The national plant protection service lends spraying equipment to village cooperatives, for rice and orchard plots that tractors can't reach. We are tendering for a six-rotor crop-spraying drone with folding arms and a 20 L tank. Samples will be weighed, measured and flown.

1. Carry 20 L of water-based spray and apply it within 8 minutes on one battery charge.
2. Use our stock battery: 14 cells, 51.8 V, 22 Ah, 7 kg, in a hard case 175 x 110 x 284 mm high. Its plug faces down from a ledge at the back, with a small lug above it. It must change by hand.
3. Give a peak thrust of at least twice the full take-off weight.
4. Weigh no more than 35 kg with battery and empty tank, so that two people can carry it.
5. Fold by hand to 1.4 x 0.7 m and 1.0 m high, standing on its own feet.
6. Stand full on a 15 degree slope, and survive a full landing at 3 g.
7. Let the tank lift out without tools for washing, yet keep a full tank aboard when it rebounds at 3 g.
8. Protect the electronics in the body to IP65. Everything outside must bear spray, fertiliser and hosing.
9. Take our 110-015 flat-fan tips in bayonet caps. Spray gear that brushes a crop must give way and not break.
10. Follow the terrain and hold a compass heading under full load.
11. Let a cooperative change a broken arm, leg or blade with hand tools, without aligning anything.
12. We need 3,000 a year. The maker is a plastics moulder with a metal shop. It neither winds motors nor lays up carbon fibre, and its assemblers are bench staff with hand tools.

---

## What the brief loads

I allow 32 kg for the aircraft with battery, so 52 kg or 510 N at take-off.

- **Hover:** 510 / 6 = 85 N a rotor.
- **Full thrust:** I rate each rotor at 216 N, 1,296 N in all, or 2.5 times the weight.
- **Side arm:** 216 N x 0.746 m = 161 N m at the hinge. The shorter nose and tail arms have 112 N m.
- **Landing at 3 g:** 1,530 N, or 383 N a leg.
- **Tank rebound at 3 g:** 21.4 kg x 9.81 x 3 = 630 N. The tank's centre of mass lies ahead of the catches, and pitching adds to this, so each side is rated at 430 N.

## Six arms in a 0.7 m width

One arm points forward, one aft and two to each side. The closest rotor axes are 959 mm apart, which leaves 95 mm between 864 mm propellers.

| Choice | Taken | Rejected, and why |
|---|---|---|
| Side arms | swing flat along the body | folding down: a 746 mm arm hinged at 604 mm would meet the ground |
| Nose and tail arms | fold down | swinging sideways: hinged on the centre line, they would stick out 0.58 m, past the 0.35 m half width |
| Heavy items | tank in the middle, battery behind | battery in the middle: with 20 kg of liquid 145 mm aft, trim would shift by 28 N m as it empties |
| Body | two moulded frames on two aluminium beams | one 740 mm moulding: nylon needs about ten times the beams' section stiffness, and one crash scraps it all |
| Tank hold-down | two self-closing catches | a strap over the top, which can be forgotten |
| Hinge lock | threaded nut round the joint | one hook across the 46 mm collar would carry 161 / 0.046 = 3.5 kN |

The rear side arms lie at 663 mm and the front ones at 604 mm, so the folded 40 mm tubes pass with 19 mm between them. The folded nose and tail arms end 26 mm above the ground.

## Turning 51.8 V into lift

An 864 mm disc has 0.586 m2. At 85 N it needs 650 W ideally, and about 930 W at a figure of merit of 0.7. At 2,700 rpm that is 3.3 N m, against a motor rated at 4.4. The 216 N peak takes about 8.4 N m at 4,300 rpm, against 8.5. A direct-drive outrunner suits this speed and needs no reducer.

Hover draws 6 x 930 / (51.8 x 0.9) = 120 A. Eight minutes take 16 Ah of the 22.

Each blade weighs about 109 g, with its centre 180 mm from the shaft, so it pulls 0.109 x 0.18 x 450² = 4.0 kN at full speed. A solid eye round a bronze bush takes this, on a steel post held in the hub below and the plate above. The blades fold on these posts, and a disc spring sets the friction.

## A hinge that people lock by hand

The moulded root turns on a steel sleeve 31 mm from the tube's axis. Root and stub close round the tube like two half shells, each with half a thread, and the nut slides along the arm and screws over both. At the nut's outer end the tube has 216 N x 643 mm / 1,683 mm3 = 83 MPa.

Two steel sleeves dowel each side stub to the roof and floor of its pod. The nose and tail pivots have disc springs, set for 8 N m of friction. Over a quarter turn this takes 12.6 J, more than the 10 J or so of an arm let go from level.

## Beams, tank and battery

The beams are 38.1 x 50.8 x 2 mm box section. If the three front rotors pull fully and nothing relieves them, each beam has about 41 MPa at its rivet holes; 6061-T6 yields near 275.

The tank passes between the beams and rests on them by its shoulder. Its sole pushes the two catches back on the way in, and they spring into pockets in its sides. A finger draws each one, and nothing keeps it open, because a catch left open wouldn't hold the next tank. So two people draw one catch each, from either side, and one of them lifts the tank. The battery drops into a flared well, and a spring-steel latch snaps over its lug.

## Legs

The feet are 578 mm apart. Even with the centre of mass at 700 mm, which is pessimistic, the aircraft tips only at atan(289 / 700) = 22 degrees. The 22.2 x 1.5 mm legs splay by 15 degrees. Without help from the crossbars, a leg has 49 N m / 474 mm3 = 104 MPa at its socket's mouth.

## Spray, and leads that must not turn the compass

Liquid runs from the tank through a strainer, flow meter and 5 L/min pump to a manifold, then by 8 mm hoses to four Y booms with eight nozzles. The booms hang 106 mm inboard of the side rotors' axes, in the downwash. Each has a silicone root that bends when it strikes something. The tips hang at least 322 mm above the ground.

The hoses cross under the hinge axes, so folding takes no length. A loose coil in each tube gives the motor leads their slack. Two 25 mm2 cores feed the front; they lie together in the right beam so that their fields cancel. The compass stands on a tray high under the front cover.

## Who makes what

At 3,000 sets a year, moulds and casting dies pay, while most flat and tubular pieces need no tools of their own.

| Pieces | Material | Process | What it asks of the shape |
|---|---|---|---|
| Frames, stubs, roots, nuts, sockets, tees, catches | PA6-GF30 | injection moulding | draft, ribs; pivot holes finished in jigs |
| Blades | PA6-GF30 | injection moulding | slots that core the thick root |
| Covers | PC-ABS | injection moulding | slotted screw holes, as covers and frames shrink differently |
| Tank | HDPE | blow moulding | rounded pockets, openings cut afterwards |
| Filler cap | PP | injection moulding | plain bore, thread turned |
| Motor bases, caps, seats, bells, hubs | aluminium A380 | die casting; seats, bells and hubs also machined | 2.5 mm walls in the housings |
| Beams, legs, skids, crossbars | aluminium 6061-T6 | sawn; all but the crossbars drilled | straight lengths |
| Battery tray, divider, avionics plates | aluminium 5052-H32 | laser; the tray also bent | flat blanks |
| Shafts | stainless steel 420 | turned, hardened, ground | one diameter through both bearings |

Carbon tubes, motor windings and magnets, speed controllers, pump, radar, camera and avionics are bought.

## Build and repair

1. Join the frames to the beams; add catches, tray, landing gear and pump.
2. Fit stubs and arms. Slide lock nuts, hose clips and boom clamps on from the tips and hang the booms, then fit the motors, which are built on the bench.
3. Run the hoses.
4. Fit boards and avionics, and plug in the arms.
5. Close the covers; add tank and blades, and the battery last, so that no one handles a live propeller.

A peg in each motor clamp enters a hole in the tube, and a key clocks the tube in its root, so the motor on a new arm needs no alignment. On a side arm nothing on the tube locates the hose clip and the boom's clamp, so spare side arms come with both already set in a jig, and with the lock nut on, which can't pass them. The arm unplugs in the bay beside it. On the nose and tail arms the pivot's friction has to be set again. A leg comes out once its skid is off, by two clamp screws and a locating screw at the top and three screws at the crossbar. Blades are paired by weight and balanced with their hub, so a broken one is replaced with its whole propeller, by four screws. Will the service accept that as the spare?

## Check against the brief

| Need | Verdict |
|---|---|
| 20 L in 8 minutes | to be tested; 16 of 22 Ah, and 2.5 L/min from a pump with 5 L/min open flow |
| Stock battery, by hand | change met, by a thumb latch; fit not shown yet: the 176 x 111 mm well leaves 1 mm of play, to be worked out with the tolerances of case, cover and frame; whether it gives the 500 A or so of full thrust is to be tested |
| Twice the weight in thrust | to be tested; 2.5 by calculation, and twice the weight needs 6.6 of 8.5 N m |
| 35 kg | to be weighed; the budget is 29 kg, and the sum of the parts nearer 32 |
| Folded size | met: about 1.20 x 0.63 x 0.88 m, against 1.4 x 0.7 x 1.0 |
| 15 degree slope | met: 22 |
| 3 g landing | to be drop tested |
| Tank out by hand, held at 3 g | by hand met: two finger catches and a push-in hose; hold to be tested, at about 50 MPa in the catch |
| IP65, chemicals | to be tested |
| Tips, yielding booms | tips met, as the nozzles are bought with bayonet caps for them; booms to be tested |
| Terrain and heading | to be tested |
| Field repair | partly missed: a broken blade costs a whole propeller, on which the service has yet to answer, and a new nose or tail arm needs its friction set, for which a hand-tool method must be worked out |
| 3,000 a year | the processes suit it; to be proved in a pilot run |

Weak spots, all still open:

- At full thrust the side hinge's nylon has almost no margin if the load lasts. Hover is well under half of it. Arm root and side stub must be strengthened until they, their lock nut and their pod hold 1.5 x 161 = 242 N m, warm and damp; this adds weight.
- The motors have about 1% of torque in hand at 216 N. If they fall short on a thrust stand, they must be stronger or be rated lower, though not under the 170 N that twice the weight takes.
- The blade's highest stresses lie at the ends of its coring slots. It must first hold twice its pull, 8.0 kN, on a test rig, damp and at summer heat; if it cracks, the slots must change.
- The tank's wall may blow thin beside the neck, so the first tanks need a wall survey; where it is too thin, the parison must be thickened.
- Only the battery's fuse protects the motor branches. Each needs its own, sized to carry full thrust and to blow before the cores burn; a blown one costs a rotor, and a landing on the other five is still untested. The fuses' rating, and room for them on the two boards, have still to be worked out.
- Nothing but pivot friction holds the stowed blades. Each arm needs a holder for them, which isn't in the model yet.

## What could still shed an arm or a blade

The model that follows has neither the stronger side hinge nor the motor fuses yet. Both hold up its release, and so does the blade test.

design.py (build123d, millimetres) builds the pieces and their assembly, and ends with product, the parts list, where each made piece names the folder of its shop programs. Its other words: bodies: what moves as one, the first standing still; joins: how the copies of a body hold; joints: a tree, each at 0 in the pose drawn; flexible: thin and springy; stops: copies that meet at the end of a range; followers: pushed along until they touch; springs: their two ends; cables: drawn only; order: each copy with the way it comes from, and how far; show: about six seconds of the product at work; set: formed after fitting; slings: cloth or cord fast to two bodies; limbs: a latch, tab or flap that bends as part of its piece; yearly: how many are made in a year; spec: the ratings, loads, sizes and flows of such a product; drives: what moves each axis; tools: tool points with their payload; balances: it walks, flies, swims or balances. Part 1 of 5:

FILE: design.py
"""Six-rotor 20 L crop sprayer with folding arms. The nose points to -y."""
import functools
import math
from collections import defaultdict

from build123d import *


# Mouldings
DRAFT = 1
DEEP_DRAFT, RIB_DRAFT = 0.6, 0.55
WALL = 3.2
FLOOR = 3
RIB = 2.2
COVER_WALL = 2.5
SEAL, SEAL_T = 2, 3  # foam seals, squeezed and free
SLIT = 1.6

# Rotor layout
WHEELBASE = 2028
SIDE_BEARING = 28.8  # side rotors, degrees from the x axis
SIDE_SWEEP = 20  # side arms, degrees from the x axis
SIDE_REACH = 746  # hinge to rotor
END_REACH = 518
NOSE_HINGE_Y, TAIL_HINGE_Y = -350, 330
FRONT_ARM_Z, REAR_ARM_Z, END_ARM_Z = 604, 663, 635
SIDE_FOLD, END_FOLD = 90 + SIDE_SWEEP, 90
TUBE_D, TUBE_WALL = 40, 1.5
TUBE_START, TUBE_PAST_ROTOR = -5, 18
TUBE_KEY, PEG_X, PEG_D = (4, 6), -31, 5  # a key in the arm root and a peg in the motor's clamp clock each tube

# Arm hinge: x along the arm, y toward the side it folds to, z along the pivot
PIVOT_OFFSET = 31
SLEEVE_D, SLEEVE_WALL = 7.938, 0.9  # 5/16 inch steel tube round the M6 bolts
SLEEVE_FIT, ROOT_EYE = 8, 8.1  # reamed in pods and stubs, drilled in the arm roots
COLLAR_D, COLLAR_FROM, COLLAR_TO = 46, -8, 18
LUG_D, LUG_FRONT, LUG_WALL, LUG_HALF = 13, 13, 3, 23.3  # a box round the pivot's boss
HEEL_REACH, HEEL_STOP = 15, (-15, -11)  # the box's flat back is the heel, and lands on a wall of the end stub
PIVOT_SPRING, PIVOT_SQUEEZE = (12.5, 6.2, 0.7, 1), 0.22  # DIN 2093 A: outside, bore, thickness and free height
BUTT_RIBS, BUTT_TOP, LEAD_NOTCH = (5, 14), -9, 16  # the end arms' roots butt on these ribs under lift
FORK_IN, FORK_OUT, FORK_BACK = 22.9, 27.5, 30.5
FORK_END = 37
CHEEK_BOSS, END_GRIP = 20, FORK_OUT + 2  # round an end stub's pivot
FORK_RIBS = (-4, 10, 24)  # keep the fork from spreading
FORK_WEBS, FORK_WEB_TOP = ((-18, 15), (-11, 18)), 6  # tie a side stub's cheeks together behind the root: place, and radius of the lead's notch
SIDE_TAIL, END_TAIL = 36, 65
CRADLE_EDGE, CRADLE_TIP, CRADLE_FILLET = -2, 87, 4
THREAD_PITCH, THREAD_DEPTH, THREAD_PLAY, THREAD_TURNS, THREAD_TO = 4, 1.5, 0.25, 6, 66
NUT_FROM, NUT_L, NUT_D, NUT_RELIEF = 39, 64, 55.4, (29, 35)
NUT_CONE = (42, 53)  # draws the cradle's tip onto the tube, with 2 mm of take-up
NUT_TURNS = 13
STUB_BOLT = (-13, 14)
END_ROWS, END_BOLT_Z, STUB_FLOOR = (-22, -54.5), 9, 3.5
END_BOLTS = [(x, z) for x in END_ROWS for z in (-END_BOLT_Z, END_BOLT_Z)]
END_RIBS, END_RIB_H = (END_ROWS[1] + 8, END_ROWS[1] - 8), 15  # carry the inner bolts' pull to the walls
END_CABLE_X = -36.5

# Body
BODY_X, BODY_Z = 170, 566
DECK_Z = FRONT_ARM_Z - FORK_OUT - 0.1
FRONT_BACK_Y, REAR_FRONT_Y = -96, 90
NOSE, NOSE_CORNER, FRONT_HIP = (0, -376, 720), (118, -336, 710), (BODY_X, -218, 650)
FRONT_BACK_Z = 662
COVER_SKIRT = 4
COVER_RIDGE, COVER_PEAK = (0, -191, 786), (101, -177, 768)
NOSE_LEAN, CHEEK_LEAN, CHEEK_Z = 19, 15, 630
REAR_RIM = [(BODY_X, REAR_FRONT_Y), (BODY_X, 172), (116.5, 320), (0, 362)]
POD_HALF, POD_END = 35.5, 27
POD_MOUTH, POD_SKIN = FORK_OUT + 0.1, 4.2  # half the mouth at the pivot, and the roof and floor under their ribs
POD_GRIP = POD_MOUTH + POD_SKIN
BONDED_SEAL_T = 1
POD_BRACKETS, POD_BRACKET_T, POD_BRACKET_H = (-32.4, -10.75), 2.4, 44
NOSE_BORDER, NOSE_PANEL, CHIN_X, CHIN_Z, CHIN_RIBS = 12, 1.4, 62, 626, (72, 84, 96, 108)
FRONT_POD_TOP, REAR_TOP = FRONT_ARM_Z + POD_HALF, REAR_ARM_Z + POD_HALF
REAR_PLATEAU = [(140, REAR_FRONT_Y + 3), (140, 180), (102, 292), (0, 330)]
REAR_COVER_Z, WING_Z = 727, 706.5
COVER_FIELD, FIELD_Z = (126, 196), 719  # sunk on each side of the battery
HUMP_X, HUMP_Y, HUMP_Z = 64, 274, 743  # the rear cover's hump behind the plug
BEAM_X, BEAM_W, BEAM_H, BEAM_WALL, BEAM_L = 146, 38.1, 50.8, 2, 340
BEAM_RADIUS = 0.5
BEAM_TOP = BODY_Z + BEAM_H
CHANNEL_HALF, CHANNEL_END, CHANNEL_RADIUS = BEAM_W / 2 + 0.65, BEAM_L / 2 + 4, 4  # the frames' channels for the beams
CHANNEL_RIB_X, CHANNEL_RIB_T, CHANNEL_GUSSET = BEAM_X - CHANNEL_HALF - 1.4, 2.4, 22
TUNNEL_Z = END_ARM_Z + FORK_BACK
NOSE_TUNNEL_Y = NOSE_HINGE_Y + END_TAIL + 2
WELL_X, WELL_Y = 88, 201
WELL_FLARE = 6  # depth of the 30 degree lead-in at the well's mouth
PLUG_BAY_X, PLUG_BAY_Y, PLUG_BAY_Z = 52, 262, 704
CLIP_Y, CLIP_RISE, CLIP_SCREW, CLIP_W, CLIP_GAP, CLIP_MOUTH = 123, 29, 15, 18, 35, 46
CLIP_JAW, CLIP_FOOT, JAW_ROOT, JAW_SWING = 4.2, 4, (19.7, 10), 6
CAP_T = 2.2
ANTENNA, ANTENNA_SCREW, ANTENNA_H, AERIAL_Z = (188, -236), 13, 110, 648
FRONT_COVER_SCREWS = [(58, -344), (152, -228), (157, -CLIP_Y), (60, -106)]  # the last holds the back edge down, under the tank
REAR_COVER_SCREWS = [(108, 150), (211, 228), (19, 334)]
INSERT_D, INSERT_L = 4, 5
WELL_D, WELL_BOSS, WELL_FLOOR, WELL_WASHER = 8.3, 12, 2.5, 0.5
WELL_SLOT = (4.4, 3.4)  # the slots point at one centre, so they locate a cover and let it shrink more or less than its frame
FRONT_SLOT_CENTRE_Y = -200  # amid the front cover's screws; the rear cover's slots point at the battery's socket
CORE_D, PULSE_D, MAIN_D = 5.5, 2.5, 10  # 6 mm2 motor cores, a signal pair, and the 25 mm2 cores between the boards
LEAD_SLOT, BUNG_CORE_X = (24, 13, 4), 5.2  # passes a motor lead with its plug
BULKHEAD = 3.2
FLOOR_GROMMET, GROMMET_HOLE, GROMMET_SEAT = (-52, -268), 25, (32, 1.5)  # passes the pump's plug
BREATHER, BREATHER_THREAD, BREATHER_NUT = (108, -219), (32, 1.5, 10), (36, 5)  # keeps the barometers at the outside pressure; the rear bay breathes through the beams
FLOOR_LEADS = {"pump": (-4, 4, 5), "meter": (4, 4, 3), "camera": (4, -4, 3), "radar": (-4, -4, 3.5)}  # places in the grommet, and diameters
TRAY_Z, TRAY_T, TRAY_Y = 487, 1.9, (100, 200)
TRAY_SCREWS = [(x, y) for x in (-108, 108) for y in (112, 188)]
DIVIDER_SCREWS = [(x, z) for x in (-108, 108) for z in (636, 680)]
BLOCK_Z, BLOCK_RIVET = 592, 23

# Electrics
BOARD_T, BOARD_RADIUS = 2, 4
POWER_BOARD, POWER_BOARD_Y, POWER_BOARD_Z = (160, 132), -180, 584
STACK_HOLES = [(x, y) for x in (-45, 45) for y in (-52, 52)]
SOCKET_PITCH, TERMINAL_H = 11, 10
POWER_SOCKETS = {"nose": (67, 2), "front left": (67, 16), "front right": (-67, 2), "pump": (-67, 16), "module": (-67, 30)}
POWER_TERMINALS = [(-60, -21), (-60, -41)]  # plus, minus
PLATE_T, PLATE_SLOT, PLATE_SLOT_YS = 1.52, (36, 12), (-52, 42)
RECEIVER_TRAY_Y, RECEIVER_TRAY_D = STACK_HOLES[0][1], 66  # on two more posts, high under the cover and far from the motor leads
LINK_BOARD, LINK_BOARD_Y, LINK_BOARD_Z = (176, 46), 233, 674.5
LINK_HOLES, LINK_REST_X = [(x, y) for x in (-21, 21) for y in (-18, 18)], 60
LINK_SOCKETS = {"rear left": (70, -11.5), "tail": (70, 11.5), "rear right": (-70, -11.5)}  # these stand across the board
LINK_HEADERS = {"rear left": (82, -12), "tail": (82, 14), "rear right": (-82, 0), "loom": (82, -2.5)}  # keyed plugs for the pulse pairs
LINK_TERMINALS, LINK_PIN_X = [(-46, -10), (-46, 10)], 11  # plus and minus, under the board
BATTERY, BATTERY_Y, BATTERY_SOCKET = (175, 110, 284), 145.5, (44, 22)
BATTERY_LEAD_IN = (5, 9)
BATTERY_RELIEF = 7  # the bevel under its nose clears the latch's screws
LATCH_Y, LATCH_T, LATCH_BEND, LATCH_W, LATCH_TOP, LATCH_TAB, LATCH_FLARE = 257.5, 0.61, 2.5, 28, 740, 10, 35
LATCH_WINDOW, LATCH_CATCH_Z, LATCH_REACH, LATCH_SWING = (16, 14), 736, 2.5, 8
BATTERY_PLAY = 2  # over the lug and under the poles: the sum of all the tolerances from the tray to the latch
SOCKET_RIM, BATTERY_PAD = 3, (160, 14, 3)
BATTERY_Z = TRAY_Z + BATTERY_PAD[2]

# Under the front frame
PUMP_Y, PUMP_AXIS = -200, 32
PUMP_SCREWS = [(x, y) for x in (-32, 32) for y in (-24, 24)]
METER, METER_SCREW, SUCTION_DROP = (-56, -122), 24, 25
MANIFOLD_Y, MANIFOLD_SCREW, MANIFOLD_DROP = -274, (16, 12), 44
MANIFOLD_INLET_X, PUMP_OUTLET = -22, (12, -33, -52)
CAMERA_Y, CAMERA_SCREW = -290, 42

# Landing gear
TRACK, SKID_L, LEG_Y, SPLAY = 578, 806, 128, 15
GEAR_D, GEAR_WALL = 22.225, 1.5  # 7/8 inch tube
BAR_D = 19.05  # 3/4 inch tube
FOAM_D, FOAM_BORE, FOAM_L, FOAM_RADIUS = 45, 20.6, 200, 7
BAR_Z = 194
TEE_WALL, TEE_L, TEE_REACH, TEE_EAR = 3, 52, 46, 36
SOCKET_FLANGE, SOCKET_L, SOCKET_EARS = 4.5, 66, (43, 58)
LEG_BOLTS = [(x, y) for x in (-10, 10) for y in (-20, 20)]
LIMITER_D, LIMITER_PRESS, WASHER_T = 6, 0.08, 0.8  # steel sleeves take the leg bolts' load through the socket's flange
RADAR, RADAR_CLAMP_X, RADAR_SCREW, RADAR_CLAMP_H = (76, 36, 86), 26, 16, 13

# Tank
TANK_WALL = 2.5
TANK_Y, TANK_BOTTOM, TANK_FALL = -6, 303, 3
TANK_SECTION = [(-24, -93), (24, -91), (38, -84), (92, -82), (116, -56), (116, -24), (107, -14), (107, 14), (116, 24), (116, 50), (92, 76), (-24, 80)]  # the front flute stands out as a rib
TANK_X, TANK_HIP_Z, TANK_CROWN = 162, 692, (97, 806)
TANK_FRONT_Y, TANK_BACK_Y, TANK_RADIUS, FLUTE_RADIUS, VALLEY_RADIUS = -93, 84, 6, 9, 4
NECK_D, NECK_TILT, NECK_PITCH, NECK_THREAD = 108, 15, 6, 2
CAP_TOP, CAP_D, CAP_H, CAP_WALL, CAP_DOME = (0, -130, 862), 122, 27, 3, 4
HANDLE = [(-26, 790), (-8, 857), (68, 851), (70, 790)]
OUTLET_D, OUTLET_Z, OUTLET_HOLE = 40, 286, 36
FOOT_W, FOOT_RADIUS, FOOT_Z, FOOT_X, FOOT_YS = 40, 13, 261, 82, (-57, 48)

# Tank catches: origin in the middle of a beam's underside, x outward
CATCH_W, CATCH_H, CATCH_WALL, CATCH_PLAY = 15, 13, 3.5, 0.2
CATCH_REACH, CATCH_STROKE = 9, 13  # into the tank's pocket, and from stop to stop
CATCH_RAMP, CATCH_LAND = 35, 1.5  # the lead-in, in degrees from the upright, and the tip under it
CATCH_SEAT, CATCH_TAIL, CATCH_TAB = -14, 15.5, 14  # the spring's seat, and the pull tab's inner face and drop
CATCH_DRAW = 12  # drawn this far, it clears the tank; nothing keeps it open, so it can't be left so
CATCH_WIRE, CATCH_COIL_D, CATCH_COILS, CATCH_SPRING_FREE = 0.7, 7.5, 12, 35
GUIDE_FROM, GUIDE_BRIDGE, GUIDE_RIVET_X, GUIDE_EAR = -29, 8, 6, 9
POCKET_W, POCKET_H, POCKET_DEPTH, POCKET_DRAFT = 22, 18, 11, 2  # blown into each side flute
POCKET_RADIUS, POCKET_MOUTH = 3, 4.5  # radii of its corners and its rim
POCKET_PLAY = 1.5  # between its ledge and the catch, so that the catch always shoots home

# Propulsion unit: origin on the tube's axis under the rotor, x outward
BASE_FROM, BASE_TO, BASE_HALF, BASE_STEP, BASE_TOP = -88, 46, 32.5, 20, 43
CAST_WALL, CAST_DRAFT = 2.5, 1.5
CLAMP_GAP, CLAMP_SEAT = 0.5, -5.5
CLAMP_SCREWS = [(x, y) for x in (-60, 14) for y in (-25.6, 25.6)]
CLAMP_EAR_W, CLAMP_EAR_REACH = 21, 31
GUSSET_X, GUSSET_T, GUSSET_FILLET, GUSSET_FOOT = 6.5, 3.5, 1, (17, -20.5)  # a gusset on each side of a clamp screw's head ties the ear into the cap's shell
LEAD_HOLE_X, PHASE_HOLE_X = 27, -38
PHASE_D, PHASE_PLUG, PHASE_POLE, PHASE_LOOP_X = 4.2, (-38, 15.5, 34.5), 3.6, 36  # the winding's sleeved 6 mm2 leads, their plug's face and poles, and the end of their loop
SEAT_BOSS_Z, SEAT_TOP, HOOD_TOP = 36, 46, 60
SEAT_LIP = 1.5  # pilots the seat in the base
MOTOR_D, MOTOR_SCREW_R = 106, 18
FLANGE_D, FLANGE_TOP, POST_D, POST_TOP = 44, 52, 30, 75
BEARING_BORE, BEARING_D, BEARING_W, BEARING_TOP = 12, 24, 6, 73  # 6901
SHOULDER_D = 21
STATOR_D, STATOR_Z, STATOR_H, SLOTS, POLES = 96, 53, 16, 36, 42
RING_Z, RING_TOP, RING_BORE = 52, 72, 102
SPIGOT_Z, BELL_RIM, BELL_TOP, PILOT_D, PILOT_TOP = 69.5, 79, 83, 17.95, 86  # the shaft swells the pilot by 0.015 at most
FAN_RIBS, FAN_OUTLET = 12, (17, 2.6)  # the cooling air leaves between the ribs, over the magnet ring
SHAFT_Z, SHAFT_HEAD, SHAFT_PRESS, GROOVE_D, GROOVE_W = 41.5, (15, 2), 12.02, 11.5, 1.1  # groove for DIN 471
SHIM_T = 0.5  # chosen at assembly to take up the shaft's end float
GROOVE_TOP = SEAT_TOP - SHIM_T
HUB_SCREWS = [(x, y) for x in (-10.6, 10.6) for y in (-10.6, 10.6)]
HUB_SEAT, HUB_TOP, HUB_PLATE_T, HUB_BLOCK = 89.3, 104.2, 3.04, (20.2, 16)
HUB_BORE, HUB_BORE_DEPTH, HUB_WINDOW = 18, 6, (9, 96)
BUSH_D, BUSH_PRESS, BUSH_HEAD, BUSH_THREAD = 10, 0.03, (12.5, 1.5), 16
BLADE_PIVOT, BLADE_ROOT_D, BLADE_NECK, BLADE_SHANK, BLADE_WASHER = 35, 28, 26, 24, 0.5
BLADE_SPRING, SPRING_ROOM = (20, 10.2, 0.5, 1.15), 0.8  # DIN 2093 C: outside, bore, thickness and free height; in this room it presses with 225 N
BLADE_EYE, EYE_BUSH_L = 16, 12  # a bronze bush in each blade spreads the pivot's pull
BLADE_Z = (HUB_SEAT + SPRING_ROOM + HUB_TOP) / 2
BLADE_CONE, BLADE_STOP, BLADE_STOW, FRONT_STOW_TURN = 1.7, 97, 92.5, 8
# 34 x 11 inch blade: distance from the pivot, leading edge, trailing edge, pitch angle, thickness
BLADE_ROWS = [(16, 12, -12, 0, 12.6), (22, 12.4, -13.5, 0, 14.4), (30, 13, -16.5, 1, 15), (45, 14.5, -25, 9, 11.6), (65, 17, -43, 17, 7.2), (90, 19, -56, 19, 5.4), (130, 20, -53, 15.5, 4.8), (200, 19, -44, 11, 4.4),
              (280, 16, -33, 8.5, 3.6), (345, 13, -23, 7, 2.9), (380, 10, -16, 6, 2.4), (397, 5, -10, 6, 1.8)]
AEROFOIL_FROM = 50  # the neck leaves the shank as an oval, and has blended into the aerofoil this far from the pivot
BLADE_RUNOUT = 22  # the shank's corners slope away into the neck over this length
BLADE_SKIN, BLADE_SLOT, BLADE_SLOT_L = 3.6, 1.5, 80
BLADE_SLOTS = [(8.5, 9.3, -2), (12.5, 3, -3), (12.5, -3, -4), (8.5, -9.3, -5)]  # start and angle: they fan out along the pull and leave five deep ribs, unbroken from the eye to the aerofoil

# Spray boom: origin on the tube's axis, x along the arm, y away from the side it folds to
BOOM_AT, BOOM_OFFSET, BOOM_FOLD = 640, 50, 90
HOSE_CLIP_AT, HOSE_D, SUCTION_D = 345, 8, 12
BOOM_CLAMP_W, BOOM_LUG, BOOM_LUG_W = 24, 13, 12
HEAD, HEAD_Z, HEAD_SCREW = (48, 30), -44, 17
ROOT_FLANGE, ROOT_D, ROOT_Z = 4, 24, -88
ROOT_GRIP, ROOT_PLATE_T, ROOT_POST_D = 3.5, 3, 6.8  # the flange as it is squeezed, and the plate and posts that do it
ROD_D, ROD_WALL, ROD_TOP, ROD_END = 15.875, 1.2, -58, -156  # 5/8 inch tube
YOKE_TOP, YOKE_HALF, YOKE_T = -128, 100, 16
NOZZLE_TOP, NOZZLE_SEAT, NOZZLE_TIP, NOZZLE_STEM = -192, -218, -282, 12
BOOM_TEE_Z, BOOM_TEE_RISE = -166, 14


def tan(angle):
    return math.tan(math.radians(angle))


def polar(radius, angle):
    return radius * math.cos(math.radians(angle)), radius * math.sin(math.radians(angle))


def rect(x0, x1, y0, y1, radius=0):
    return [(x0, y0, radius), (x1, y0, radius), (x1, y1, radius), (x0, y1, radius)]


def both_sides(points):
    """A half outline, or a row of places, with its mirror image in x."""
    return [*points, *((-p[0], *p[1:]) for p in reversed(points) if p[0])]


def corners(points):
    """Each corner of an outline, anticlockwise: its point, its radius, and the directions that lead in and out."""
    if sum(a[0] * b[1] - b[0] * a[1] for a, b in zip(points, [*points[1:], points[0]])) < 0:
        points = points[::-1]
    spots = [Vector(p[0], p[1]) for p in points]
    return [(p, points[k][2] if len(points[k]) > 2 else 0, (p - spots[k - 1]).normalized(), (spots[(k + 1) % len(spots)] - p).normalized()) for k, p in enumerate(spots)]


def inset(points, by):
    out = []
    for p, radius, a, b in corners(points):
        q = p + Vector(-a.Y - b.Y, a.X + b.X) * (by / (1 + a.dot(b)))
        out.append((q.X, q.Y, radius and max(radius - by * math.copysign(1, a.cross(b).Z), 0.3)))
    return out


def sketch(points, z=0):
    """A closed outline; a point's third value rounds that corner."""
    up, runs, edges = Vector(0, 0, z), [], []
    for p, radius, a, b in corners(points):
        half = math.acos(max(min(a.dot(b), 1), -1)) / 2
        back = radius * math.tan(half)
        runs.append((p - a * back + up, p + (b - a).normalized() * radius * (1 / math.cos(half) - 1) + up if radius else None, p + b * back + up))
    for run, after in zip(runs, [*runs[1:], runs[0]]):
        if run[1] is not None:
            edges.append(Edge.make_three_point_arc(*run))
        if (run[2] - after[0]).length > 1e-5:
            edges.append(Edge.make_line(run[2], after[0]))
    return Wire(edges)


def prism(points, z0, z1, draft=DRAFT, on=Plane.XY):
    """The outline at z0, extruded to z1 and drawn in by the draft."""
    if not draft:
        return on.location * Solid.extrude(Face(sketch(points, z0)), (0, 0, z1 - z0))
    return on.location * Solid.make_loft([sketch(points, z0), sketch(inset(points, abs(z1 - z0) * tan(draft)), z1)], True)


def pin(x, y, z0, z1, d, draft=DRAFT, on=Plane.XY):
    """A round of diameter d at z0, drawn in toward z1."""
    base, high = Plane((x, y, z0), (1, 0, 0), (0, 0, z1 - z0)), abs(z1 - z0)
    return on.location * (Solid.make_cone(d / 2, d / 2 - high * tan(draft), high, base) if draft else Solid.make_cylinder(d / 2, high, base))


def turned(profile, on=Plane.XY):
    """A profile of (radius, height) revolved about the plane's normal."""
    return on.location * Solid.revolve(Plane.XZ.location * Face(sketch(profile)), 360, Axis.Z)


def barrel(d, bore, z0, z1, on=Plane.XY, cone=0.6):
    """The solid round a bore, with ends that are coned for draft."""
    return turned([(0, z0), (bore / 2, z0), (d / 2, z0 + cone), (d / 2, z1 - cone), (bore / 2, z1), (0, z1)], on)


def helix(radius, depth, width, pitch, start, turns, from_angle=0):
    """A right-hand thread with 30 degree flanks, of this width where it stands on the radius; a negative depth points it inward."""
    sunk, flank = math.copysign(0.4, depth), tan(30)
    section = [(radius - sunk, -width / 2 - 0.4 * flank), (radius + depth + 0.06 * (depth < 0), abs(depth) * flank - width / 2), (radius + depth, width / 2 - abs(depth) * flank), (radius - sunk, width / 2 + 0.4 * flank)]
    coil = Solid.sweep(Plane.XZ.location * Face(sketch(section)), Edge.make_helix(pitch, pitch * turns, radius), is_frenet=True)
    return Pos(0, 0, start + pitch * from_angle / 360) * Rot(0, 0, from_angle) * coil


def hexagon(flats, x=0, y=0):
    return [(x + u, y + v) for u, v in (polar(flats / math.sqrt(3), 60 * k) for k in range(6))]


def cut(*solids):
    add(list(solids), mode=Mode.SUBTRACT)


def join(*solids):
    add(list(solids))


def pair(*solids):
    """The solids and their mirror images in x."""
    return [*solids, *(s.mirror(Plane.YZ) for s in solids)]


def facet(a, b, c):
    """The plane through three points; its normal is outward when they run anticlockwise."""
    return Plane(a, z_dir=(Vector(b) - Vector(a)).cross(Vector(c) - Vector(a)))


def side_wall(a, b, z, lean):
    """A wall through a and b at height z, which leans outward going up; the inside lies left of a to b."""
    out = Vector(b[1] - a[1], a[0] - b[0]).normalized()
    return Plane((a[0], a[1], z), z_dir=out - Vector(0, 0, tan(lean)))


def level(z, way):
    return Plane((0, 0, z), z_dir=(0, 0, way))


def faceted(planes, wall=0, symmetric=True):
    """The convex solid behind the planes and their mirror images in x, less a wall."""
    solid = Solid.make_box(1000, 1200, 1000, Plane((-500, -600, 100)))
    for plane in planes:
        for side in (1, -1) if symmetric and abs(plane.z_dir.X) > 1e-6 else (1,):
            at, out = plane.origin - plane.z_dir * wall, plane.z_dir
            solid = solid.split(Plane((side * at.X, at.Y, at.Z), z_dir=(side * out.X, out.Y, out.Z)), Keep.BOTTOM)
    return solid


ALONG_X = Plane.YZ  # sketch in (y, z)
ALONG_Y = Plane.ZX  # sketch in (z, x)
FRONT_VIEW = Plane.XZ  # sketch in (x, z), extruded toward -y


# ---------------------------------------------------------------- body

SIDE_ROTOR = polar(WHEELBASE / 2, SIDE_BEARING)
SIDE_HINGE = tuple(r - a for r, a in zip(SIDE_ROTOR, polar(SIDE_REACH, SIDE_SWEEP)))


def on_pod(x, y, end):
    """A point of the hinge's frame on the +x side; end is -1 at the front and 1 at the rear."""
    c, s = polar(1, SIDE_SWEEP)
    return SIDE_HINGE[0] + x * c + y * s, end * (SIDE_HINGE[1] + x * s - y * c)


FOLDED_X = on_pod(0, PIVOT_OFFSET, 1)[0] + PIVOT_OFFSET
POD_SIDE_Y, POD_ROOT_Y, POD_HEEL_X = 186, 146, 202
POD_WINDOW_Y, POD_WINDOW_X = 227, {-1: 144, 1: 144}


def pod_outline(end):
    back = -FORK_BACK - 4
    return [on_pod(-62, back, end), (*on_pod(POD_END, back, end), 7), (*on_pod(POD_END, 35, end), 12), (POD_HEEL_X, end * (POD_SIDE_Y - 4)), (BODY_X - 3, end * POD_ROOT_Y), (BODY_X - 3, end * 172)]


def pod_mouth(end, reach=300):
    """The room for stub and arm root between a pod's floor and roof."""
    z, back, tail = REAR_ARM_Z if end > 0 else FRONT_ARM_Z, -FORK_BACK - 0.1, -SIDE_TAIL - 0.5
    plan = [on_pod(reach, back, end), on_pod(tail, back, end), on_pod(tail, 10, end), (BODY_X - (4.3 if end > 0 else 3), end * (POD_SIDE_Y + 1)), (SIDE_HINGE[0] + reach, end * (POD_SIDE_Y - 4))]
    inward = Vector(*on_pod(0, 0, end)) - Vector(*on_pod(tan(DEEP_DRAFT), 0, end))
    mouth = prism(plan, z - 40, z + 40, 0)
    for way in (1, -1):
        mouth = mouth.split(Plane((*on_pod(0, 0, end), z + way * POD_MOUTH), z_dir=inward + Vector(0, 0, way)), Keep.BOTTOM)
    return mouth


def lead_slot(on, z0, z1, draft=0):
    long, wide, radius = LEAD_SLOT
    return prism(rect(-long / 2, long / 2, -wide / 2, wide / 2, radius), z0, z1, draft, on)


def pod_port(end, side=1):
    """Where a motor lead comes through the back of a pod; z points into the body."""
    return Plane((side * POD_WINDOW_X[end], end * POD_WINDOW_Y, REAR_ARM_Z if end > 0 else FRONT_ARM_Z), (0, 0, 1), (-side, 0, 0))


def pod_window(end):
    return lead_slot(pod_port(end), 1, -30)


def wall_rib(run, top, foot=DECK_Z - 1, thick=BULKHEAD):
    """An upright rib along a run of points, as thick as this at half its height."""
    half, spots = thick / 2 + (top - foot) / 2 * tan(RIB_DRAFT), [Vector(p) for p in run]
    ways = [(b - a).normalized() for a, b in zip(spots, spots[1:])]
    lefts = [Vector(-a.Y - b.Y, a.X + b.X) * (half / (1 + a.dot(b))) for a, b in zip([ways[0], *ways], [*ways, ways[-1]])]
    left, right = ([tuple(p + n * side)[:2] for p, n in zip(spots, lefts)] for side in (1, -1))
    return prism(right + left[::-1], foot, top, RIB_DRAFT)


def pod_cores(end, z0, z1, full=True):
    """Pockets that leave ribs on a pod's roof or floor."""
    wall = lambda y: (-37 if full else -22.3 + y / 15, y)  # along the body's side
    bays = [[wall(-31), (6, -31), (6, -12), wall(-12)], [(8.5, -31), (20, -31), (24, -27), (24, -12), (8.5, -12)], [wall(-9.5), (24, -9.5), (24, 3), wall(3)],
            [(12, 5.5), (24, 5.5), (24, 28.5), (20.5, 34.5), (12, 39.5)], [wall(5.5), (9.5, 5.5), (9.5, 41), (-3, 49.4), *([(-37, 36.5)] if full else [(-32.8, 38.2), wall(8.5)])]]
    return [prism([on_pod(*p, end) for p in bay], z0, z1) for bay in bays]


def pod_gusset_core(end, inner_x, z0, z1):
    """The hollow in the gusset between a pod and the body's side."""
    plan = [(inner_x, POD_ROOT_Y + 7 + inner_x - BODY_X, 1.1), (POD_HEEL_X - 2.6, POD_SIDE_Y - 2.6, 1.1), (inner_x, POD_SIDE_Y - 2, 1.1)]
    return prism([(x, end * y, radius) for x, y, radius in plan], z0, z1, DEEP_DRAFT)


def pod_brackets():
    """Brace a rear pod's floor against the body's side."""
    low, along = REAR_ARM_Z - POD_HALF, Vector(*polar(1, SIDE_SWEEP))
    ribs = []
    for y in POD_BRACKETS:
        side = Plane((*on_pod(0, y, 1), low), along, along.cross(Vector(0, 0, 1)))
        slope = prism([(-41, 1), (20, 1), (20, -1), (-41, -POD_BRACKET_H)], -3, 3, 0, side)
        ribs.append(prism([on_pod(*p[:2], 1) for p in rect(-42, 21, y - POD_BRACKET_T / 2, y + POD_BRACKET_T / 2)], low + 0.5, low - POD_BRACKET_H, RIB_DRAFT) & slope)
    return ribs


def pod_pins(end):
    return [on_pod(*at, end) for at in ((0, PIVOT_OFFSET), STUB_BOLT)]


def pod_holes(end):
    z = REAR_ARM_Z if end > 0 else FRONT_ARM_Z
    return [pin(x, y, z - POD_HALF, z + POD_HALF, SLEEVE_FIT, 0) for x, y in pod_pins(end)]


def beam_channel(end, wall=0):
    """The channel, open below, that takes one end of a beam; with a wall, the housing round it."""
    half, inner = CHANNEL_HALF + wall, end * (CHANNEL_END + wall)
    return prism(rect(BEAM_X - half, BEAM_X + half + 3 * wall, *sorted((end * 60, inner)), CHANNEL_RADIUS + wall), BODY_Z - 0.1, BEAM_TOP + min(wall, FLOOR), DEEP_DRAFT)


def channel_rib(end):
    """Carries a channel's inner wall on: in front down to the floor, behind to the bulkhead."""
    top, reach = BEAM_TOP + FLOOR - 1, WELL_Y + 2 if end > 0 else CHANNEL_END + CHANNEL_GUSSET
    rib = wall_rib([(CHANNEL_RIB_X, end * (CHANNEL_END - 2 * CHANNEL_RADIUS)), (CHANNEL_RIB_X, end * reach)], top, DECK_Z - 1, CHANNEL_RIB_T)
    return rib if end > 0 else rib - prism([(-CHANNEL_END, top + 1), (-reach - 1, top + 1), (-reach - 1, DECK_Z - 3)], 0, BEAM_X, 0, ALONG_X)


def tunnel(end, wall=0):
    """The tunnel, open below, that takes the nose or tail stub."""
    half, inner = FORK_OUT + 1.2 + wall, NOSE_TUNNEL_Y + wall if end < 0 else WELL_Y + WALL + 1 - 2 * wall
    return prism(rect(-half, half, *sorted((inner, end * 420))), BODY_Z - 0.1, TUNNEL_Z + min(wall, FLOOR), DEEP_DRAFT)


def tunnel_y(end, x):
    return (TAIL_HINGE_Y if end > 0 else NOSE_HINGE_Y) + end * x


def tunnel_port(end):
    return Plane((0, tunnel_y(end, END_CABLE_X), TUNNEL_Z + FLOOR))


def tunnel_holes(end):
    return [lead_slot(tunnel_port(end), 1, -FLOOR - 1), *(pin(z, tunnel_y(end, x), TUNNEL_Z - 1, TUNNEL_Z + FLOOR + 1, LIMITER_D, 0) for x, z in END_BOLTS)]


def tunnel_ribs(end):
    half = FORK_OUT + WALL
    return [wall_rib([(-half, tunnel_y(end, x)), (half, tunnel_y(end, x))], TUNNEL_Z + FLOOR + END_RIB_H, TUNNEL_Z + 1, 2.6) for x in END_RIBS]


def leg_bolt_holes(end):
    return [pin(BEAM_X + x, end * LEG_Y + y, BEAM_TOP - 1, BEAM_TOP + FLOOR + 1, 4.5, 0) for x, y in LEG_BOLTS]


def clip_holes(end):
    z = FRONT_ARM_Z + CLIP_RISE if end > 0 else REAR_ARM_Z - CLIP_RISE
    return [pin(end * CLIP_Y + y, z, BODY_X - 5, BODY_X + 90, 4.5, 0, ALONG_X) for y in (-CLIP_SCREW, CLIP_SCREW)]


def clip_pad(top=FRONT_ARM_Z + CLIP_RISE + 13, reach=0):
    """Levels the rear frame's drafted side under an arm clip."""
    return prism(rect(CLIP_Y - 22, CLIP_Y + 22, FRONT_ARM_Z + CLIP_RISE - 13, top), BODY_X - 2, BODY_X + reach, 0, ALONG_X)


def aerial_hole():
    # For an antenna's lead, which is sealed in with silicone
    return pin(ANTENNA[1], AERIAL_Z, 155, 260, 3.2, 0, ALONG_X)


def insert_boss(x, y, top, foot):
    return pin(x, y, top, foot, 8, -DEEP_DRAFT)


def insert_hole(x, y, top, foot):
    """The seat of a heat-set insert, cored on down toward the boss's foot."""
    return pin(x, y, top, foot, INSERT_D + 0.04, DEEP_DRAFT)


def seam_z(y):
    """Height of the front frame's rim."""
    line = [NOSE[1:], NOSE_CORNER[1:], FRONT_HIP[1:], (FRONT_BACK_Y, FRONT_BACK_Z)]
    (y0, z0), (y1, z1) = next(((a, b) for a, b in zip(line, line[1:]) if y <= b[0]), line[-2:])
    return z0 + (z1 - z0) * (y - y0) / (y1 - y0)


def under_seam(lift=0):
    line = [(y, seam_z(y) + lift) for y in (-500, NOSE_CORNER[1], FRONT_HIP[1], 0)]
    return prism([*line, (0, 400), (-500, 400)], -400, 400, 0, ALONG_X)


FRONT_RIM = [NOSE[:2], NOSE_CORNER[:2], FRONT_HIP[:2], (BODY_X, FRONT_BACK_Y), (0, FRONT_BACK_Y)]
NOSE_WALL = side_wall(*FRONT_RIM[:2], NOSE_CORNER[2] + 4, NOSE_LEAN)
CHEEK_WALL = side_wall(*FRONT_RIM[1:3], CHEEK_Z, CHEEK_LEAN)


def front_walls(lean):
    return [side_wall(a, b, FRONT_POD_TOP, lean) for a, b in zip(FRONT_RIM[1:], FRONT_RIM[2:])]


CHIN_FOOT = NOSE_WALL.origin + Vector(0, 0, CHIN_Z - NOSE_WALL.origin.Z) + Vector(-NOSE_WALL.z_dir.X, -NOSE_WALL.z_dir.Y).normalized() * (NOSE_WALL.origin.Z - CHIN_Z) * tan(NOSE_LEAN)
CHIN_WALL = Plane(CHIN_FOOT, z_dir=side_wall(*FRONT_RIM[:2], 0, 4).z_dir)


def chin(wall=0):
    """The louvred block low on each side of the nose."""
    walls = [CHIN_WALL, CHEEK_WALL, front_walls(DEEP_DRAFT)[0].offset(-0.5 * bool(wall)), side_wall((CHIN_X, 0), (CHIN_X, -1), CHIN_Z, 3), side_wall((1, -270), (0, -270), 0, 0)]
    return faceted([*walls, level(DECK_Z - WALL if wall else BODY_Z, -1), level(FRONT_POD_TOP, 1)], wall, False)


def nose_panel():
    """The sunken field inside the nose's border."""
    top = NOSE_CORNER[2] - NOSE_BORDER
    field = prism(both_sides([(0, top + 10), (NOSE_CORNER[0] - NOSE_BORDER, top), (NOSE_CORNER[0] - 8, CHIN_Z), (NOSE_CORNER[0] - 7, BODY_Z - 1)]), 250, 400, 0, FRONT_VIEW)
    return field - faceted([NOSE_WALL], NOSE_PANEL)


FRONT_TOWER_Z = FRONT_BACK_Z - 9

def front_tower(wall=0):
    # The hollow post for a screw at the front cover's back edge
    x, y = FRONT_COVER_SCREWS[-1]
    return prism(rect(x - 8.5 + wall, x + 8.5 - wall, y - 7 + wall, FRONT_BACK_Y - 1.5 - wall, 4 - wall / 2), BODY_Z, FRONT_TOWER_Z - wall, DEEP_DRAFT)


@functools.cache
def front_room():
    with BuildPart() as room:
        add(faceted([NOSE_WALL.offset(-1), CHEEK_WALL, *(p.offset(-0.5) for p in front_walls(DEEP_DRAFT)), level(DECK_Z - WALL, -1), level(800, 1)], WALL))
        join(*pair(chin(WALL)))
        back, tail = -FORK_BACK - 4, -SIDE_TAIL - 4.4
        pod_box = [on_pod(20, back, -1), on_pod(tail, back, -1), on_pod(tail, 11, -1), (BODY_X - 5, 3 - POD_SIDE_Y), (BODY_X + 20, 3 - POD_SIDE_Y)]
        housing = beam_channel(-1, WALL) & prism(rect(0, 2 * BODY_X, CHANNEL_RADIUS - CHANNEL_END, 0), BODY_Z - 0.1, BEAM_TOP + FLOOR, DEEP_DRAFT)  # its end is open for the leads
        cut(*pair(prism(pod_box, BODY_Z, FRONT_ARM_Z + POD_GRIP, DEEP_DRAFT), housing, front_tower()), tunnel(-1, WALL))
    return room.part


def underside_recess(body, end, ribs_x, ribs_y, bosses, keep=()):
    """The ribbed hollow under a frame's floor."""
    sole = body.faces().sort_by(Axis.Z)[0].outer_wire()
    plan = [tuple(e.position_at(0))[:2] for e in sole.order_edges()]
    top = DECK_Z - FLOOR
    with BuildPart() as recess:
        add(prism(inset(plan, 2.4), BODY_Z, top))
        cut(*pair(beam_channel(end, WALL)), tunnel(end, WALL), *keep)
        cut(*(prism(rect(x - RIB / 2, x + RIB / 2, -400, 400), top + 1, BODY_Z - 1) for x in ribs_x))
        cut(*(prism(rect(-300, 300, y - RIB / 2, y + RIB / 2), top + 1, BODY_Z - 1) for y in ribs_y))
        cut(*(pin(x, y, top + 1, BODY_Z - 1, 8.6) for x, y in bosses))
    return recess.part


BELLY_SCREWS = [*((x, PUMP_Y + y) for x, y in PUMP_SCREWS), *((METER[0] + x, METER[1]) for x in (-METER_SCREW, METER_SCREW)), *both_sides([(MANIFOLD_SCREW[0], MANIFOLD_Y + MANIFOLD_SCREW[1]), (CAMERA_SCREW, CAMERA_Y)])]
# Bulkheads take the arms' bending across the frames
FRONT_RIBS = [([(-3, -250), (146, -250)], 640), ([(88, -350), (88, -250)], 640), ([(30, -290), (30, -250)], 640)]
REAR_RIBS = [([(WELL_X + 1, WELL_Y + 2), (146, WELL_Y + 2), (162, WELL_Y + 5)], REAR_TOP - 1, DECK_Z - 1, 3.5), ([(145, 252), (60, 260), (-3, 260)], REAR_TOP - 1), ([(74, 296), (74, 360)], 660)]
LINK_RESTS = [([(LINK_REST_X, y), (LINK_REST_X, to)], LINK_BOARD_Z, DECK_Z - 1, 2.4) for y, to in ((WELL_Y + 1, 213), (253, 260))]  # bear the battery board while a plug is pushed in
HOSE_SCREWS = both_sides([(108, -112)])
FRONT_BOSS_FEET = (693, FRONT_ARM_Z + POD_GRIP, BEAM_TOP + FLOOR, FRONT_TOWER_Z + 1)


def make_front_frame(reamed=True):
    with BuildPart() as frame:
        add(faceted([NOSE_WALL, CHEEK_WALL, *front_walls(DEEP_DRAFT), *front_walls(-DEEP_DRAFT), level(BODY_Z, -1)]) & under_seam())
        cut(nose_panel())
        join(*pair(chin(), prism(pod_outline(-1), FRONT_POD_TOP, BODY_Z, DEEP_DRAFT)))
        pod_floor = [on_pod(x, y, -1) for x, y in ((-40, -40), (40, -40), (40, 60), (-40, 37))]
        keep = pair(*(prism(plan, BODY_Z - 1, DECK_Z, -DRAFT) for plan in (rect(BODY_X - 3, 210, -POD_SIDE_Y, -140), pod_floor)))
        recess = underside_recess(frame.part, -1, (-80, 0, 80), (-248, -190, -152), BELLY_SCREWS + HOSE_SCREWS, keep)
        join(*pair(*(prism(rect(x - 2, x + 2, -340, -280), CHIN_Z + 14, BODY_Z + 8, DRAFT) & faceted([CHIN_WALL], -1.4, False) - faceted([CHIN_WALL], 1, False) for x in CHIN_RIBS)))
        cut(front_room(), recess)
        cut(*pair(pod_mouth(-1), beam_channel(-1), front_tower(2.6)), tunnel(-1))
        cut(*pair(*pod_cores(-1, FRONT_POD_TOP, FRONT_ARM_Z + POD_GRIP, False), *pod_cores(-1, BODY_Z, FRONT_ARM_Z - POD_GRIP), pod_gusset_core(-1, BODY_X - 1.4, BODY_Z, FRONT_POD_TOP - FLOOR)))
        # ribs, board posts and screw bosses inside
        join(*(rib & front_room() for rib in pair(channel_rib(-1), *(wall_rib(*run) for run in FRONT_RIBS))), *tunnel_ribs(-1))
        cover_bosses = [insert_boss(x, y, seam_z(y) + 1, DECK_Z) & front_room() for x, y in FRONT_COVER_SCREWS]
        posts = [(x, POWER_BOARD_Y + y) for x, y in STACK_HOLES]
        join(*pair(*cover_bosses), *(insert_boss(x, y, POWER_BOARD_Z, DECK_Z - 1) for x, y in posts))
        join(*(pin(x, y, DECK_Z - 1, DECK_Z + 3.6, 8) for x, y in BELLY_SCREWS + HOSE_SCREWS))
        cap_screws = [(ANTENNA[0], ANTENNA[1] + y) for y in (-ANTENNA_SCREW, ANTENNA_SCREW)]
        join(*pair(*(pin(x, y, FRONT_POD_TOP - 4, FRONT_POD_TOP, 7) for x, y in cap_screws)))
        cut(*pair(*(insert_hole(x, y, seam_z(y) + 1, foot) for (x, y), foot in zip(FRONT_COVER_SCREWS, FRONT_BOSS_FEET))), *(insert_hole(x, y, POWER_BOARD_Z, DECK_Z) for x, y in posts))
        cut(*(pin(x, y, BODY_Z, DECK_Z + 1.6, 3.3, DEEP_DRAFT) for x, y in BELLY_SCREWS + HOSE_SCREWS), *pair(*(pin(x, y, FRONT_POD_TOP, FRONT_POD_TOP - 7, 2.4, DEEP_DRAFT) for x, y in cap_screws)))
        cut(*pair(*pod_holes(-1) * reamed, *leg_bolt_holes(-1), *clip_holes(-1), pod_window(-1), aerial_hole()), *tunnel_holes(-1))
        cut(pin(*FLOOR_GROMMET, DECK_Z - FLOOR, DECK_Z, GROMMET_HOLE, 0), pin(*FLOOR_GROMMET, DECK_Z - FLOOR, DECK_Z - GROMMET_SEAT[1], GROMMET_SEAT[0], 20))
        cut(pin(*BREATHER, DECK_Z - FLOOR, DECK_Z, BREATHER_THREAD[0] + 0.3, -DRAFT))
    return frame.part


def battery_well(wall=0):
    return prism(rect(-WELL_X - 1.4 - wall, WELL_X + 1.4 + wall, 0, WELL_Y + 1.4 + wall), BODY_Z - 0.1, REAR_TOP + 2, DEEP_DRAFT)


def rear_walls():
    return [side_wall(a, b, REAR_TOP, lean) for a, b, lean in zip(REAR_RIM, REAR_RIM[1:], (DEEP_DRAFT, DEEP_DRAFT, NOSE_LEAN))]


def tower(wall=0):
    # The hollow post for a rear cover screw
    return pin(*REAR_COVER_SCREWS[0], BODY_Z, REAR_TOP - 7 - wall, 20 - 2 * wall, DEEP_DRAFT)


@functools.cache
def rear_room():
    with BuildPart() as room:
        front = side_wall((0, REAR_FRONT_Y - 0.3), (BODY_X, REAR_FRONT_Y - 0.3), REAR_TOP, DEEP_DRAFT)
        add(faceted([front, *rear_walls(), level(DECK_Z - WALL, -1), level(REAR_TOP + WALL + 1, 1)], WALL))
        join(*pair(pod_gusset_core(1, BODY_X - 22, REAR_TOP + 1, REAR_ARM_Z - POD_HALF + FLOOR)))
        cut(battery_well(WALL), tunnel(1, WALL), *pair(beam_channel(1, WALL), tower()))
    return room.part


def lead_way():
    """Lets the leads through the bulkhead and the channel's end into the beam."""
    low, high = DECK_Z + 3, BEAM_TOP - 5
    ways = [(rect(BEAM_X - 14, BEAM_X + 4, low, high, 4), WELL_Y + 6), (rect(BEAM_X - 15, BEAM_X + 8, low - 1, high + 1, 5), CHANNEL_END + WALL + 2)]
    bulkhead, channel = (prism(window, -y, 0, -DEEP_DRAFT, FRONT_VIEW) for window, y in ways)
    return bulkhead + channel


def divider_holes():
    return [pin(x, z, -REAR_FRONT_Y - 5, 0, 4.5, 0, FRONT_VIEW) for x, z in DIVIDER_SCREWS]


def make_rear_frame(reamed=True):
    with BuildPart() as frame:
        add(faceted([side_wall((0, REAR_FRONT_Y), (BODY_X, REAR_FRONT_Y), REAR_TOP, 0), *rear_walls(), level(BODY_Z, -1), level(REAR_TOP, 1)]))
        recess = underside_recess(frame.part, 1, (-62, 62), (240, 270), TRAY_SCREWS, [battery_well(WALL)])
        join(*pair(prism(pod_outline(1), REAR_TOP, REAR_ARM_Z - POD_HALF, DEEP_DRAFT), clip_pad()))
        cut(*pair(*pod_cores(1, REAR_TOP, REAR_ARM_Z + POD_GRIP), *pod_cores(1, REAR_ARM_Z - POD_HALF, REAR_ARM_Z - POD_GRIP)))
        join(*pair(*pod_brackets()))
        cut(rear_room(), recess)
        cut(*pair(pod_mouth(1), beam_channel(1), tower(2.6)), tunnel(1), battery_well())
        # ribs, board posts and screw bosses inside
        posts = [(x, LINK_BOARD_Y + y) for x, y in LINK_HOLES]
        feet = (REAR_TOP - 7, REAR_TOP - 7, TUNNEL_Z + FLOOR)
        join(*(rib & rear_room() for rib in pair(channel_rib(1), *(wall_rib(*run) for run in REAR_RIBS + LINK_RESTS))), *tunnel_ribs(1), *(insert_boss(x, y, LINK_BOARD_Z, TUNNEL_Z + 1) for x, y in posts))
        join(*pair(*(insert_boss(x, y, REAR_TOP + SEAL, foot - 1 + 3 * (k == 1)) for k, ((x, y), foot) in enumerate(zip(REAR_COVER_SCREWS, feet)))))
        join(*(pin(x, y, DECK_Z - 1, DECK_Z + 4, 8) for x, y in TRAY_SCREWS))
        cut(*pair(*(insert_hole(x, y, REAR_TOP + SEAL, foot + 1.5) for (x, y), foot in zip(REAR_COVER_SCREWS, feet))), *(insert_hole(x, y, LINK_BOARD_Z, TUNNEL_Z + FLOOR) for x, y in posts))
        cut(*(pin(x, y, BODY_Z, DECK_Z + 2, 3.3, DEEP_DRAFT) for x, y in TRAY_SCREWS), *divider_holes())
        cut(*pair(*pod_holes(1) * reamed, *leg_bolt_holes(1), *clip_holes(1), pod_window(1), lead_way()), *tunnel_holes(1))
    return frame.part


def raised(point):
    return point[0], point[1], point[2] + COVER_SKIRT


COVER_BACK = raised((BODY_X, FRONT_BACK_Y, FRONT_BACK_Z))


def front_cover_body(wall=0):
    top = facet(raised(NOSE), raised(NOSE_CORNER), COVER_RIDGE)
    side = facet(raised(NOSE_CORNER), raised(FRONT_HIP), COVER_PEAK)
    back = facet(COVER_BACK, (0, *COVER_BACK[1:]), COVER_PEAK)
    skirt = [side_wall(*FRONT_RIM[:2], NOSE[2], -DEEP_DRAFT), *front_walls(-DEEP_DRAFT)]
    solid = faceted([top, side, back, *skirt, level(600, -1)], wall)
    return solid.fillet(5 - wall, [e for e in solid.edges() if min(v.Z for v in e.vertices()) > 640 and e.center().Z > seam_z(e.center().Y) + 20])


def screw_well(x, y, seat, centre_y):
    """The counterbore and slot for an M3 cover screw on its sealing washer."""
    long, wide = WELL_SLOT
    slot = prism(rect(-long / 2, long / 2, -wide / 2, wide / 2, wide / 2), 0, WELL_FLOOR, 0, Plane((x, y, seat), (x, y - centre_y, 0), (0, 0, 1)))
    return [pin(x, y, seat + WELL_FLOOR, seat + 60, WELL_D, -DRAFT), slot]


@functools.cache
def front_cover_room():
    return front_cover_body(COVER_WALL).cut(*pair(*(pin(x, y, seam_z(y) + 1, seam_z(y) + 60, WELL_BOSS, -DRAFT) for x, y in FRONT_COVER_SCREWS)))


def make_front_cover():
    with BuildPart() as cover:
        add(front_cover_body())
        bosses = [pin(x, y, seam_z(y) + 1, seam_z(y) + 6, WELL_BOSS, -DRAFT) & front_cover_body(1) for x, y in FRONT_COVER_SCREWS]
        cut(front_cover_room(), under_seam(SEAL))
        join(*pair(*bosses))
        cut(*pair(*(s for x, y in FRONT_COVER_SCREWS for s in screw_well(x, y, seam_z(y) + 1, FRONT_SLOT_CENTRE_Y))))
    return cover.part


def front_seal_plan(by):
    return inset(both_sides([NOSE[:2], NOSE_CORNER[:2], FRONT_HIP[:2], (BODY_X, FRONT_BACK_Y)]), by)


def make_front_seal():
    with BuildPart() as seal:
        add(prism(front_seal_plan(0.6), 600, 740, 0) & under_seam(SEAL_T))
        cut(prism(front_seal_plan(3.6), 600, 740, 0), under_seam())
    return seal.part


def cover_wing(wall=0):
    """Lies on a rear pod, with the pod's rounded corners: a skirt, a slope of 30 degrees and a flat top."""
    plan, low, lean = [*pod_outline(1)[:-1], (120, 200)], REAR_TOP + SEAL, 60
    knee = low + 3 - wall * tan(lean / 2)
    rows = [(low - 2 * wall, wall - 2 * wall * tan(DRAFT)), (knee, wall + (knee - low) * tan(DRAFT))]
    rows.append((WING_Z - wall, rows[1][1] + (WING_Z - wall - knee) * tan(lean)))
    return Solid.make_loft([sketch(inset(plan, by), z) for z, by in rows], True)


def rear_cover_body(wall=0):
    low = REAR_TOP + SEAL
    rim = [(0, REAR_FRONT_Y), *REAR_RIM]
    plateau = [(0, REAR_PLATEAU[0][1]), *REAR_PLATEAU]
    slopes = [side_wall(a, b, low + 2, -math.degrees(math.atan(abs(side_wall(a, b, 0, 0).to_local_coords(Vector(*p, 0)).Z) / (REAR_COVER_Z - low - 2)))) for a, b, p in zip(rim, rim[1:], plateau[1:])]
    skirts = [side_wall(a, b, low, -DRAFT) for a, b in zip(rim, rim[1:])]
    floor = level(low - 2 * wall, -1)
    plug_bay = both_sides([(PLUG_BAY_X + 9, WELL_Y - 8), (PLUG_BAY_X, PLUG_BAY_Y)])
    with BuildPart() as body:
        add(faceted([*slopes, *skirts, floor, level(REAR_COVER_Z, 1)], wall))
        hump = [side_wall((0, HUMP_Y), (1, HUMP_Y), REAR_COVER_Z, -20), side_wall((HUMP_X, 0), (HUMP_X, 1), REAR_COVER_Z, -25), slopes[-1]]
        join(*pair(cover_wing(wall)), faceted([*hump, level(FIELD_Z, -1), level(HUMP_Z, 1)], wall))
        cut(prism(inset(rect(-COVER_FIELD[0], COVER_FIELD[0], 0, COVER_FIELD[1], 4), -wall * tan(35)), FIELD_Z - wall, REAR_COVER_Z + 1, -20))
        cut(prism(inset(rect(-WELL_X, WELL_X, 0, WELL_Y), -wall), low - 5, REAR_COVER_Z + 1, -3), prism(inset(plug_bay, -wall), PLUG_BAY_Z - wall, REAR_COVER_Z + 1, -3))
        cut(prism(inset(rect(-WELL_X, WELL_X, 0, WELL_Y), -1.2 * wall), FIELD_Z - WELL_FLARE, REAR_COVER_Z + 1, -30))
    return body.part


@functools.cache
def rear_cover_room():
    return rear_cover_body(COVER_WALL).cut(*pair(*(pin(x, y, REAR_TOP + SEAL, REAR_COVER_Z, WELL_BOSS, -DRAFT) for x, y in REAR_COVER_SCREWS)))


LATCH_SCREWS = [(x, LINK_BOARD_Y + y) for x, y in LINK_HOLES if y > 0]


def make_rear_cover():
    with BuildPart() as cover:
        add(rear_cover_body())
        cut(rear_cover_room())
        x, y = (size / 2 + 0.3 for size in BATTERY_SOCKET)
        cut(prism(rect(-x, x, LINK_BOARD_Y - y, LINK_BOARD_Y + y, 3), PLUG_BAY_Z - COVER_WALL, PLUG_BAY_Z, -3))
        cut(*(pin(x, y, PLUG_BAY_Z - COVER_WALL, PLUG_BAY_Z, 3.4, -3) for x, y in LATCH_SCREWS))
        cut(*pair(*(s for x, y in REAR_COVER_SCREWS for s in screw_well(x, y, REAR_TOP + SEAL, LINK_BOARD_Y))))
    return cover.part


REAR_SEAL_EDGES = (0.2, 3.4)


def rear_seal_plan(by=0):
    pod = pod_outline(1)
    half = [(WELL_X, WELL_Y), (WELL_X, REAR_FRONT_Y), REAR_RIM[0], (BODY_X, POD_ROOT_Y + 3), pod[3], pod[2], pod[1], on_pod(-36, -FORK_BACK - 4, 1), *REAR_RIM[2:]]
    return inset(both_sides(half), by)


def make_rear_seal():
    with BuildPart() as seal:
        add(prism(rear_seal_plan(REAR_SEAL_EDGES[0]), 0, SEAL_T, 0))
        cut(prism(rear_seal_plan(REAR_SEAL_EDGES[1]), 0, SEAL_T, 0))
    return seal.part


def hinge_cap_outline():
    pod = pod_outline(-1)
    return [(*on_pod(-15, -FORK_BACK - 4, -1), 1), pod[1], pod[2], (*pod[3], 4), (BODY_X + 0.6, -POD_ROOT_Y - 4, 1), (BODY_X + 0.6, FRONT_HIP[1])]


def make_hinge_cap(side=1):
    with BuildPart() as cap:
        add(prism([(side * p[0], *p[1:]) for p in hinge_cap_outline()], 0, CAP_T, 3))
        cut(*(pin(side * ANTENNA[0], ANTENNA[1] + y, 0, CAP_T, d, 0) for y, d in ((-ANTENNA_SCREW, 3.4), (ANTENNA_SCREW, 3.4))))
    return cap.part


def make_left_hinge_cap():
    return make_hinge_cap(1)


def make_right_hinge_cap():
    return make_hinge_cap(-1)


def make_beam():
    with BuildPart() as beam:
        with BuildSketch(Plane.XZ):
            RectangleRounded(BEAM_W, BEAM_H, BEAM_RADIUS)
            Rectangle(BEAM_W - 2 * BEAM_WALL, BEAM_H - 2 * BEAM_WALL, mode=Mode.SUBTRACT)
        extrude(amount=BEAM_L / 2, both=True)
        with Locations(*((x, end * LEG_Y + y) for end in (-1, 1) for x, y in LEG_BOLTS)):
            Hole(4.5 / 2)
        for y in (-BLOCK_RIVET, BLOCK_RIVET):
            cut(pin(y, BLOCK_Z - BODY_Z - BEAM_H / 2, -BEAM_W / 2, 0, 4.1, 0, ALONG_X), pin(GUIDE_RIVET_X, y, -BEAM_H / 2, 0, 4.1, 0))
    return beam.part


INSERT_HALF, INSERT_END = (BEAM_W / 2 - BEAM_WALL - 0.25, BEAM_H / 2 - BEAM_WALL - 0.1), BEAM_L / 2 - LEG_Y
INSERT_FLOOR = -INSERT_HALF[1]


def insert_cores():
    return [pin(x, y, -INSERT_FLOOR, INSERT_FLOOR, 5.4, RIB_DRAFT) for x, y in LEG_BOLTS]


def make_beam_insert():
    # Keeps the leg bolts from crushing a beam, and lifts the leads off its sawn edge; its lip shuts the slot in the frame's floor
    half, top, tip, radius = INSERT_HALF[0], -INSERT_FLOOR, CHANNEL_END - LEG_Y - 0.2, CHANNEL_RADIUS - 0.4
    lip = both_sides([(BEAM_W / 2 + 0.3, INSERT_END), (BEAM_W / 2 + 0.3, tip, radius)])
    with BuildPart() as insert:
        add(prism(rect(-half, half, -26, INSERT_END + 0.5, 1), INSERT_FLOOR, INSERT_FLOOR + 2.6))
        join(*(pin(x, y, INSERT_FLOOR, top, 9.4, RIB_DRAFT) for x, y in LEG_BOLTS), *pair(prism(rect(half - 3, half, -20, 20), INSERT_FLOOR, top - 16, RIB_DRAFT)))
        for z in (-BEAM_H / 2, DECK_Z - BODY_Z - BEAM_H / 2):
            add(prism(lip, INSERT_FLOOR, z, 0 if z < INSERT_FLOOR else RIB_DRAFT))
        cut(*insert_cores())
    return insert.part


NUT_PLATE = [(-18, -27, 3), (18, -27, 3), (18, -11, 2), (5, -11, 3), (5, 11, 3), (18, 11, 2), (18, 41, 3), (-18, 41, 3)]  # the notch clears a cover boss
NUT_PLATE_T = 6.35


def make_nut_plate(hole=4):
    # Takes the four M4 bolts of a leg and holds the frame down on the beam
    with BuildPart() as plate:
        add(prism(NUT_PLATE, 0, NUT_PLATE_T, 0))
        cut(*(pin(x, y, 0, NUT_PLATE_T, hole, 0) for x, y in LEG_BOLTS if hole))
    return plate.part
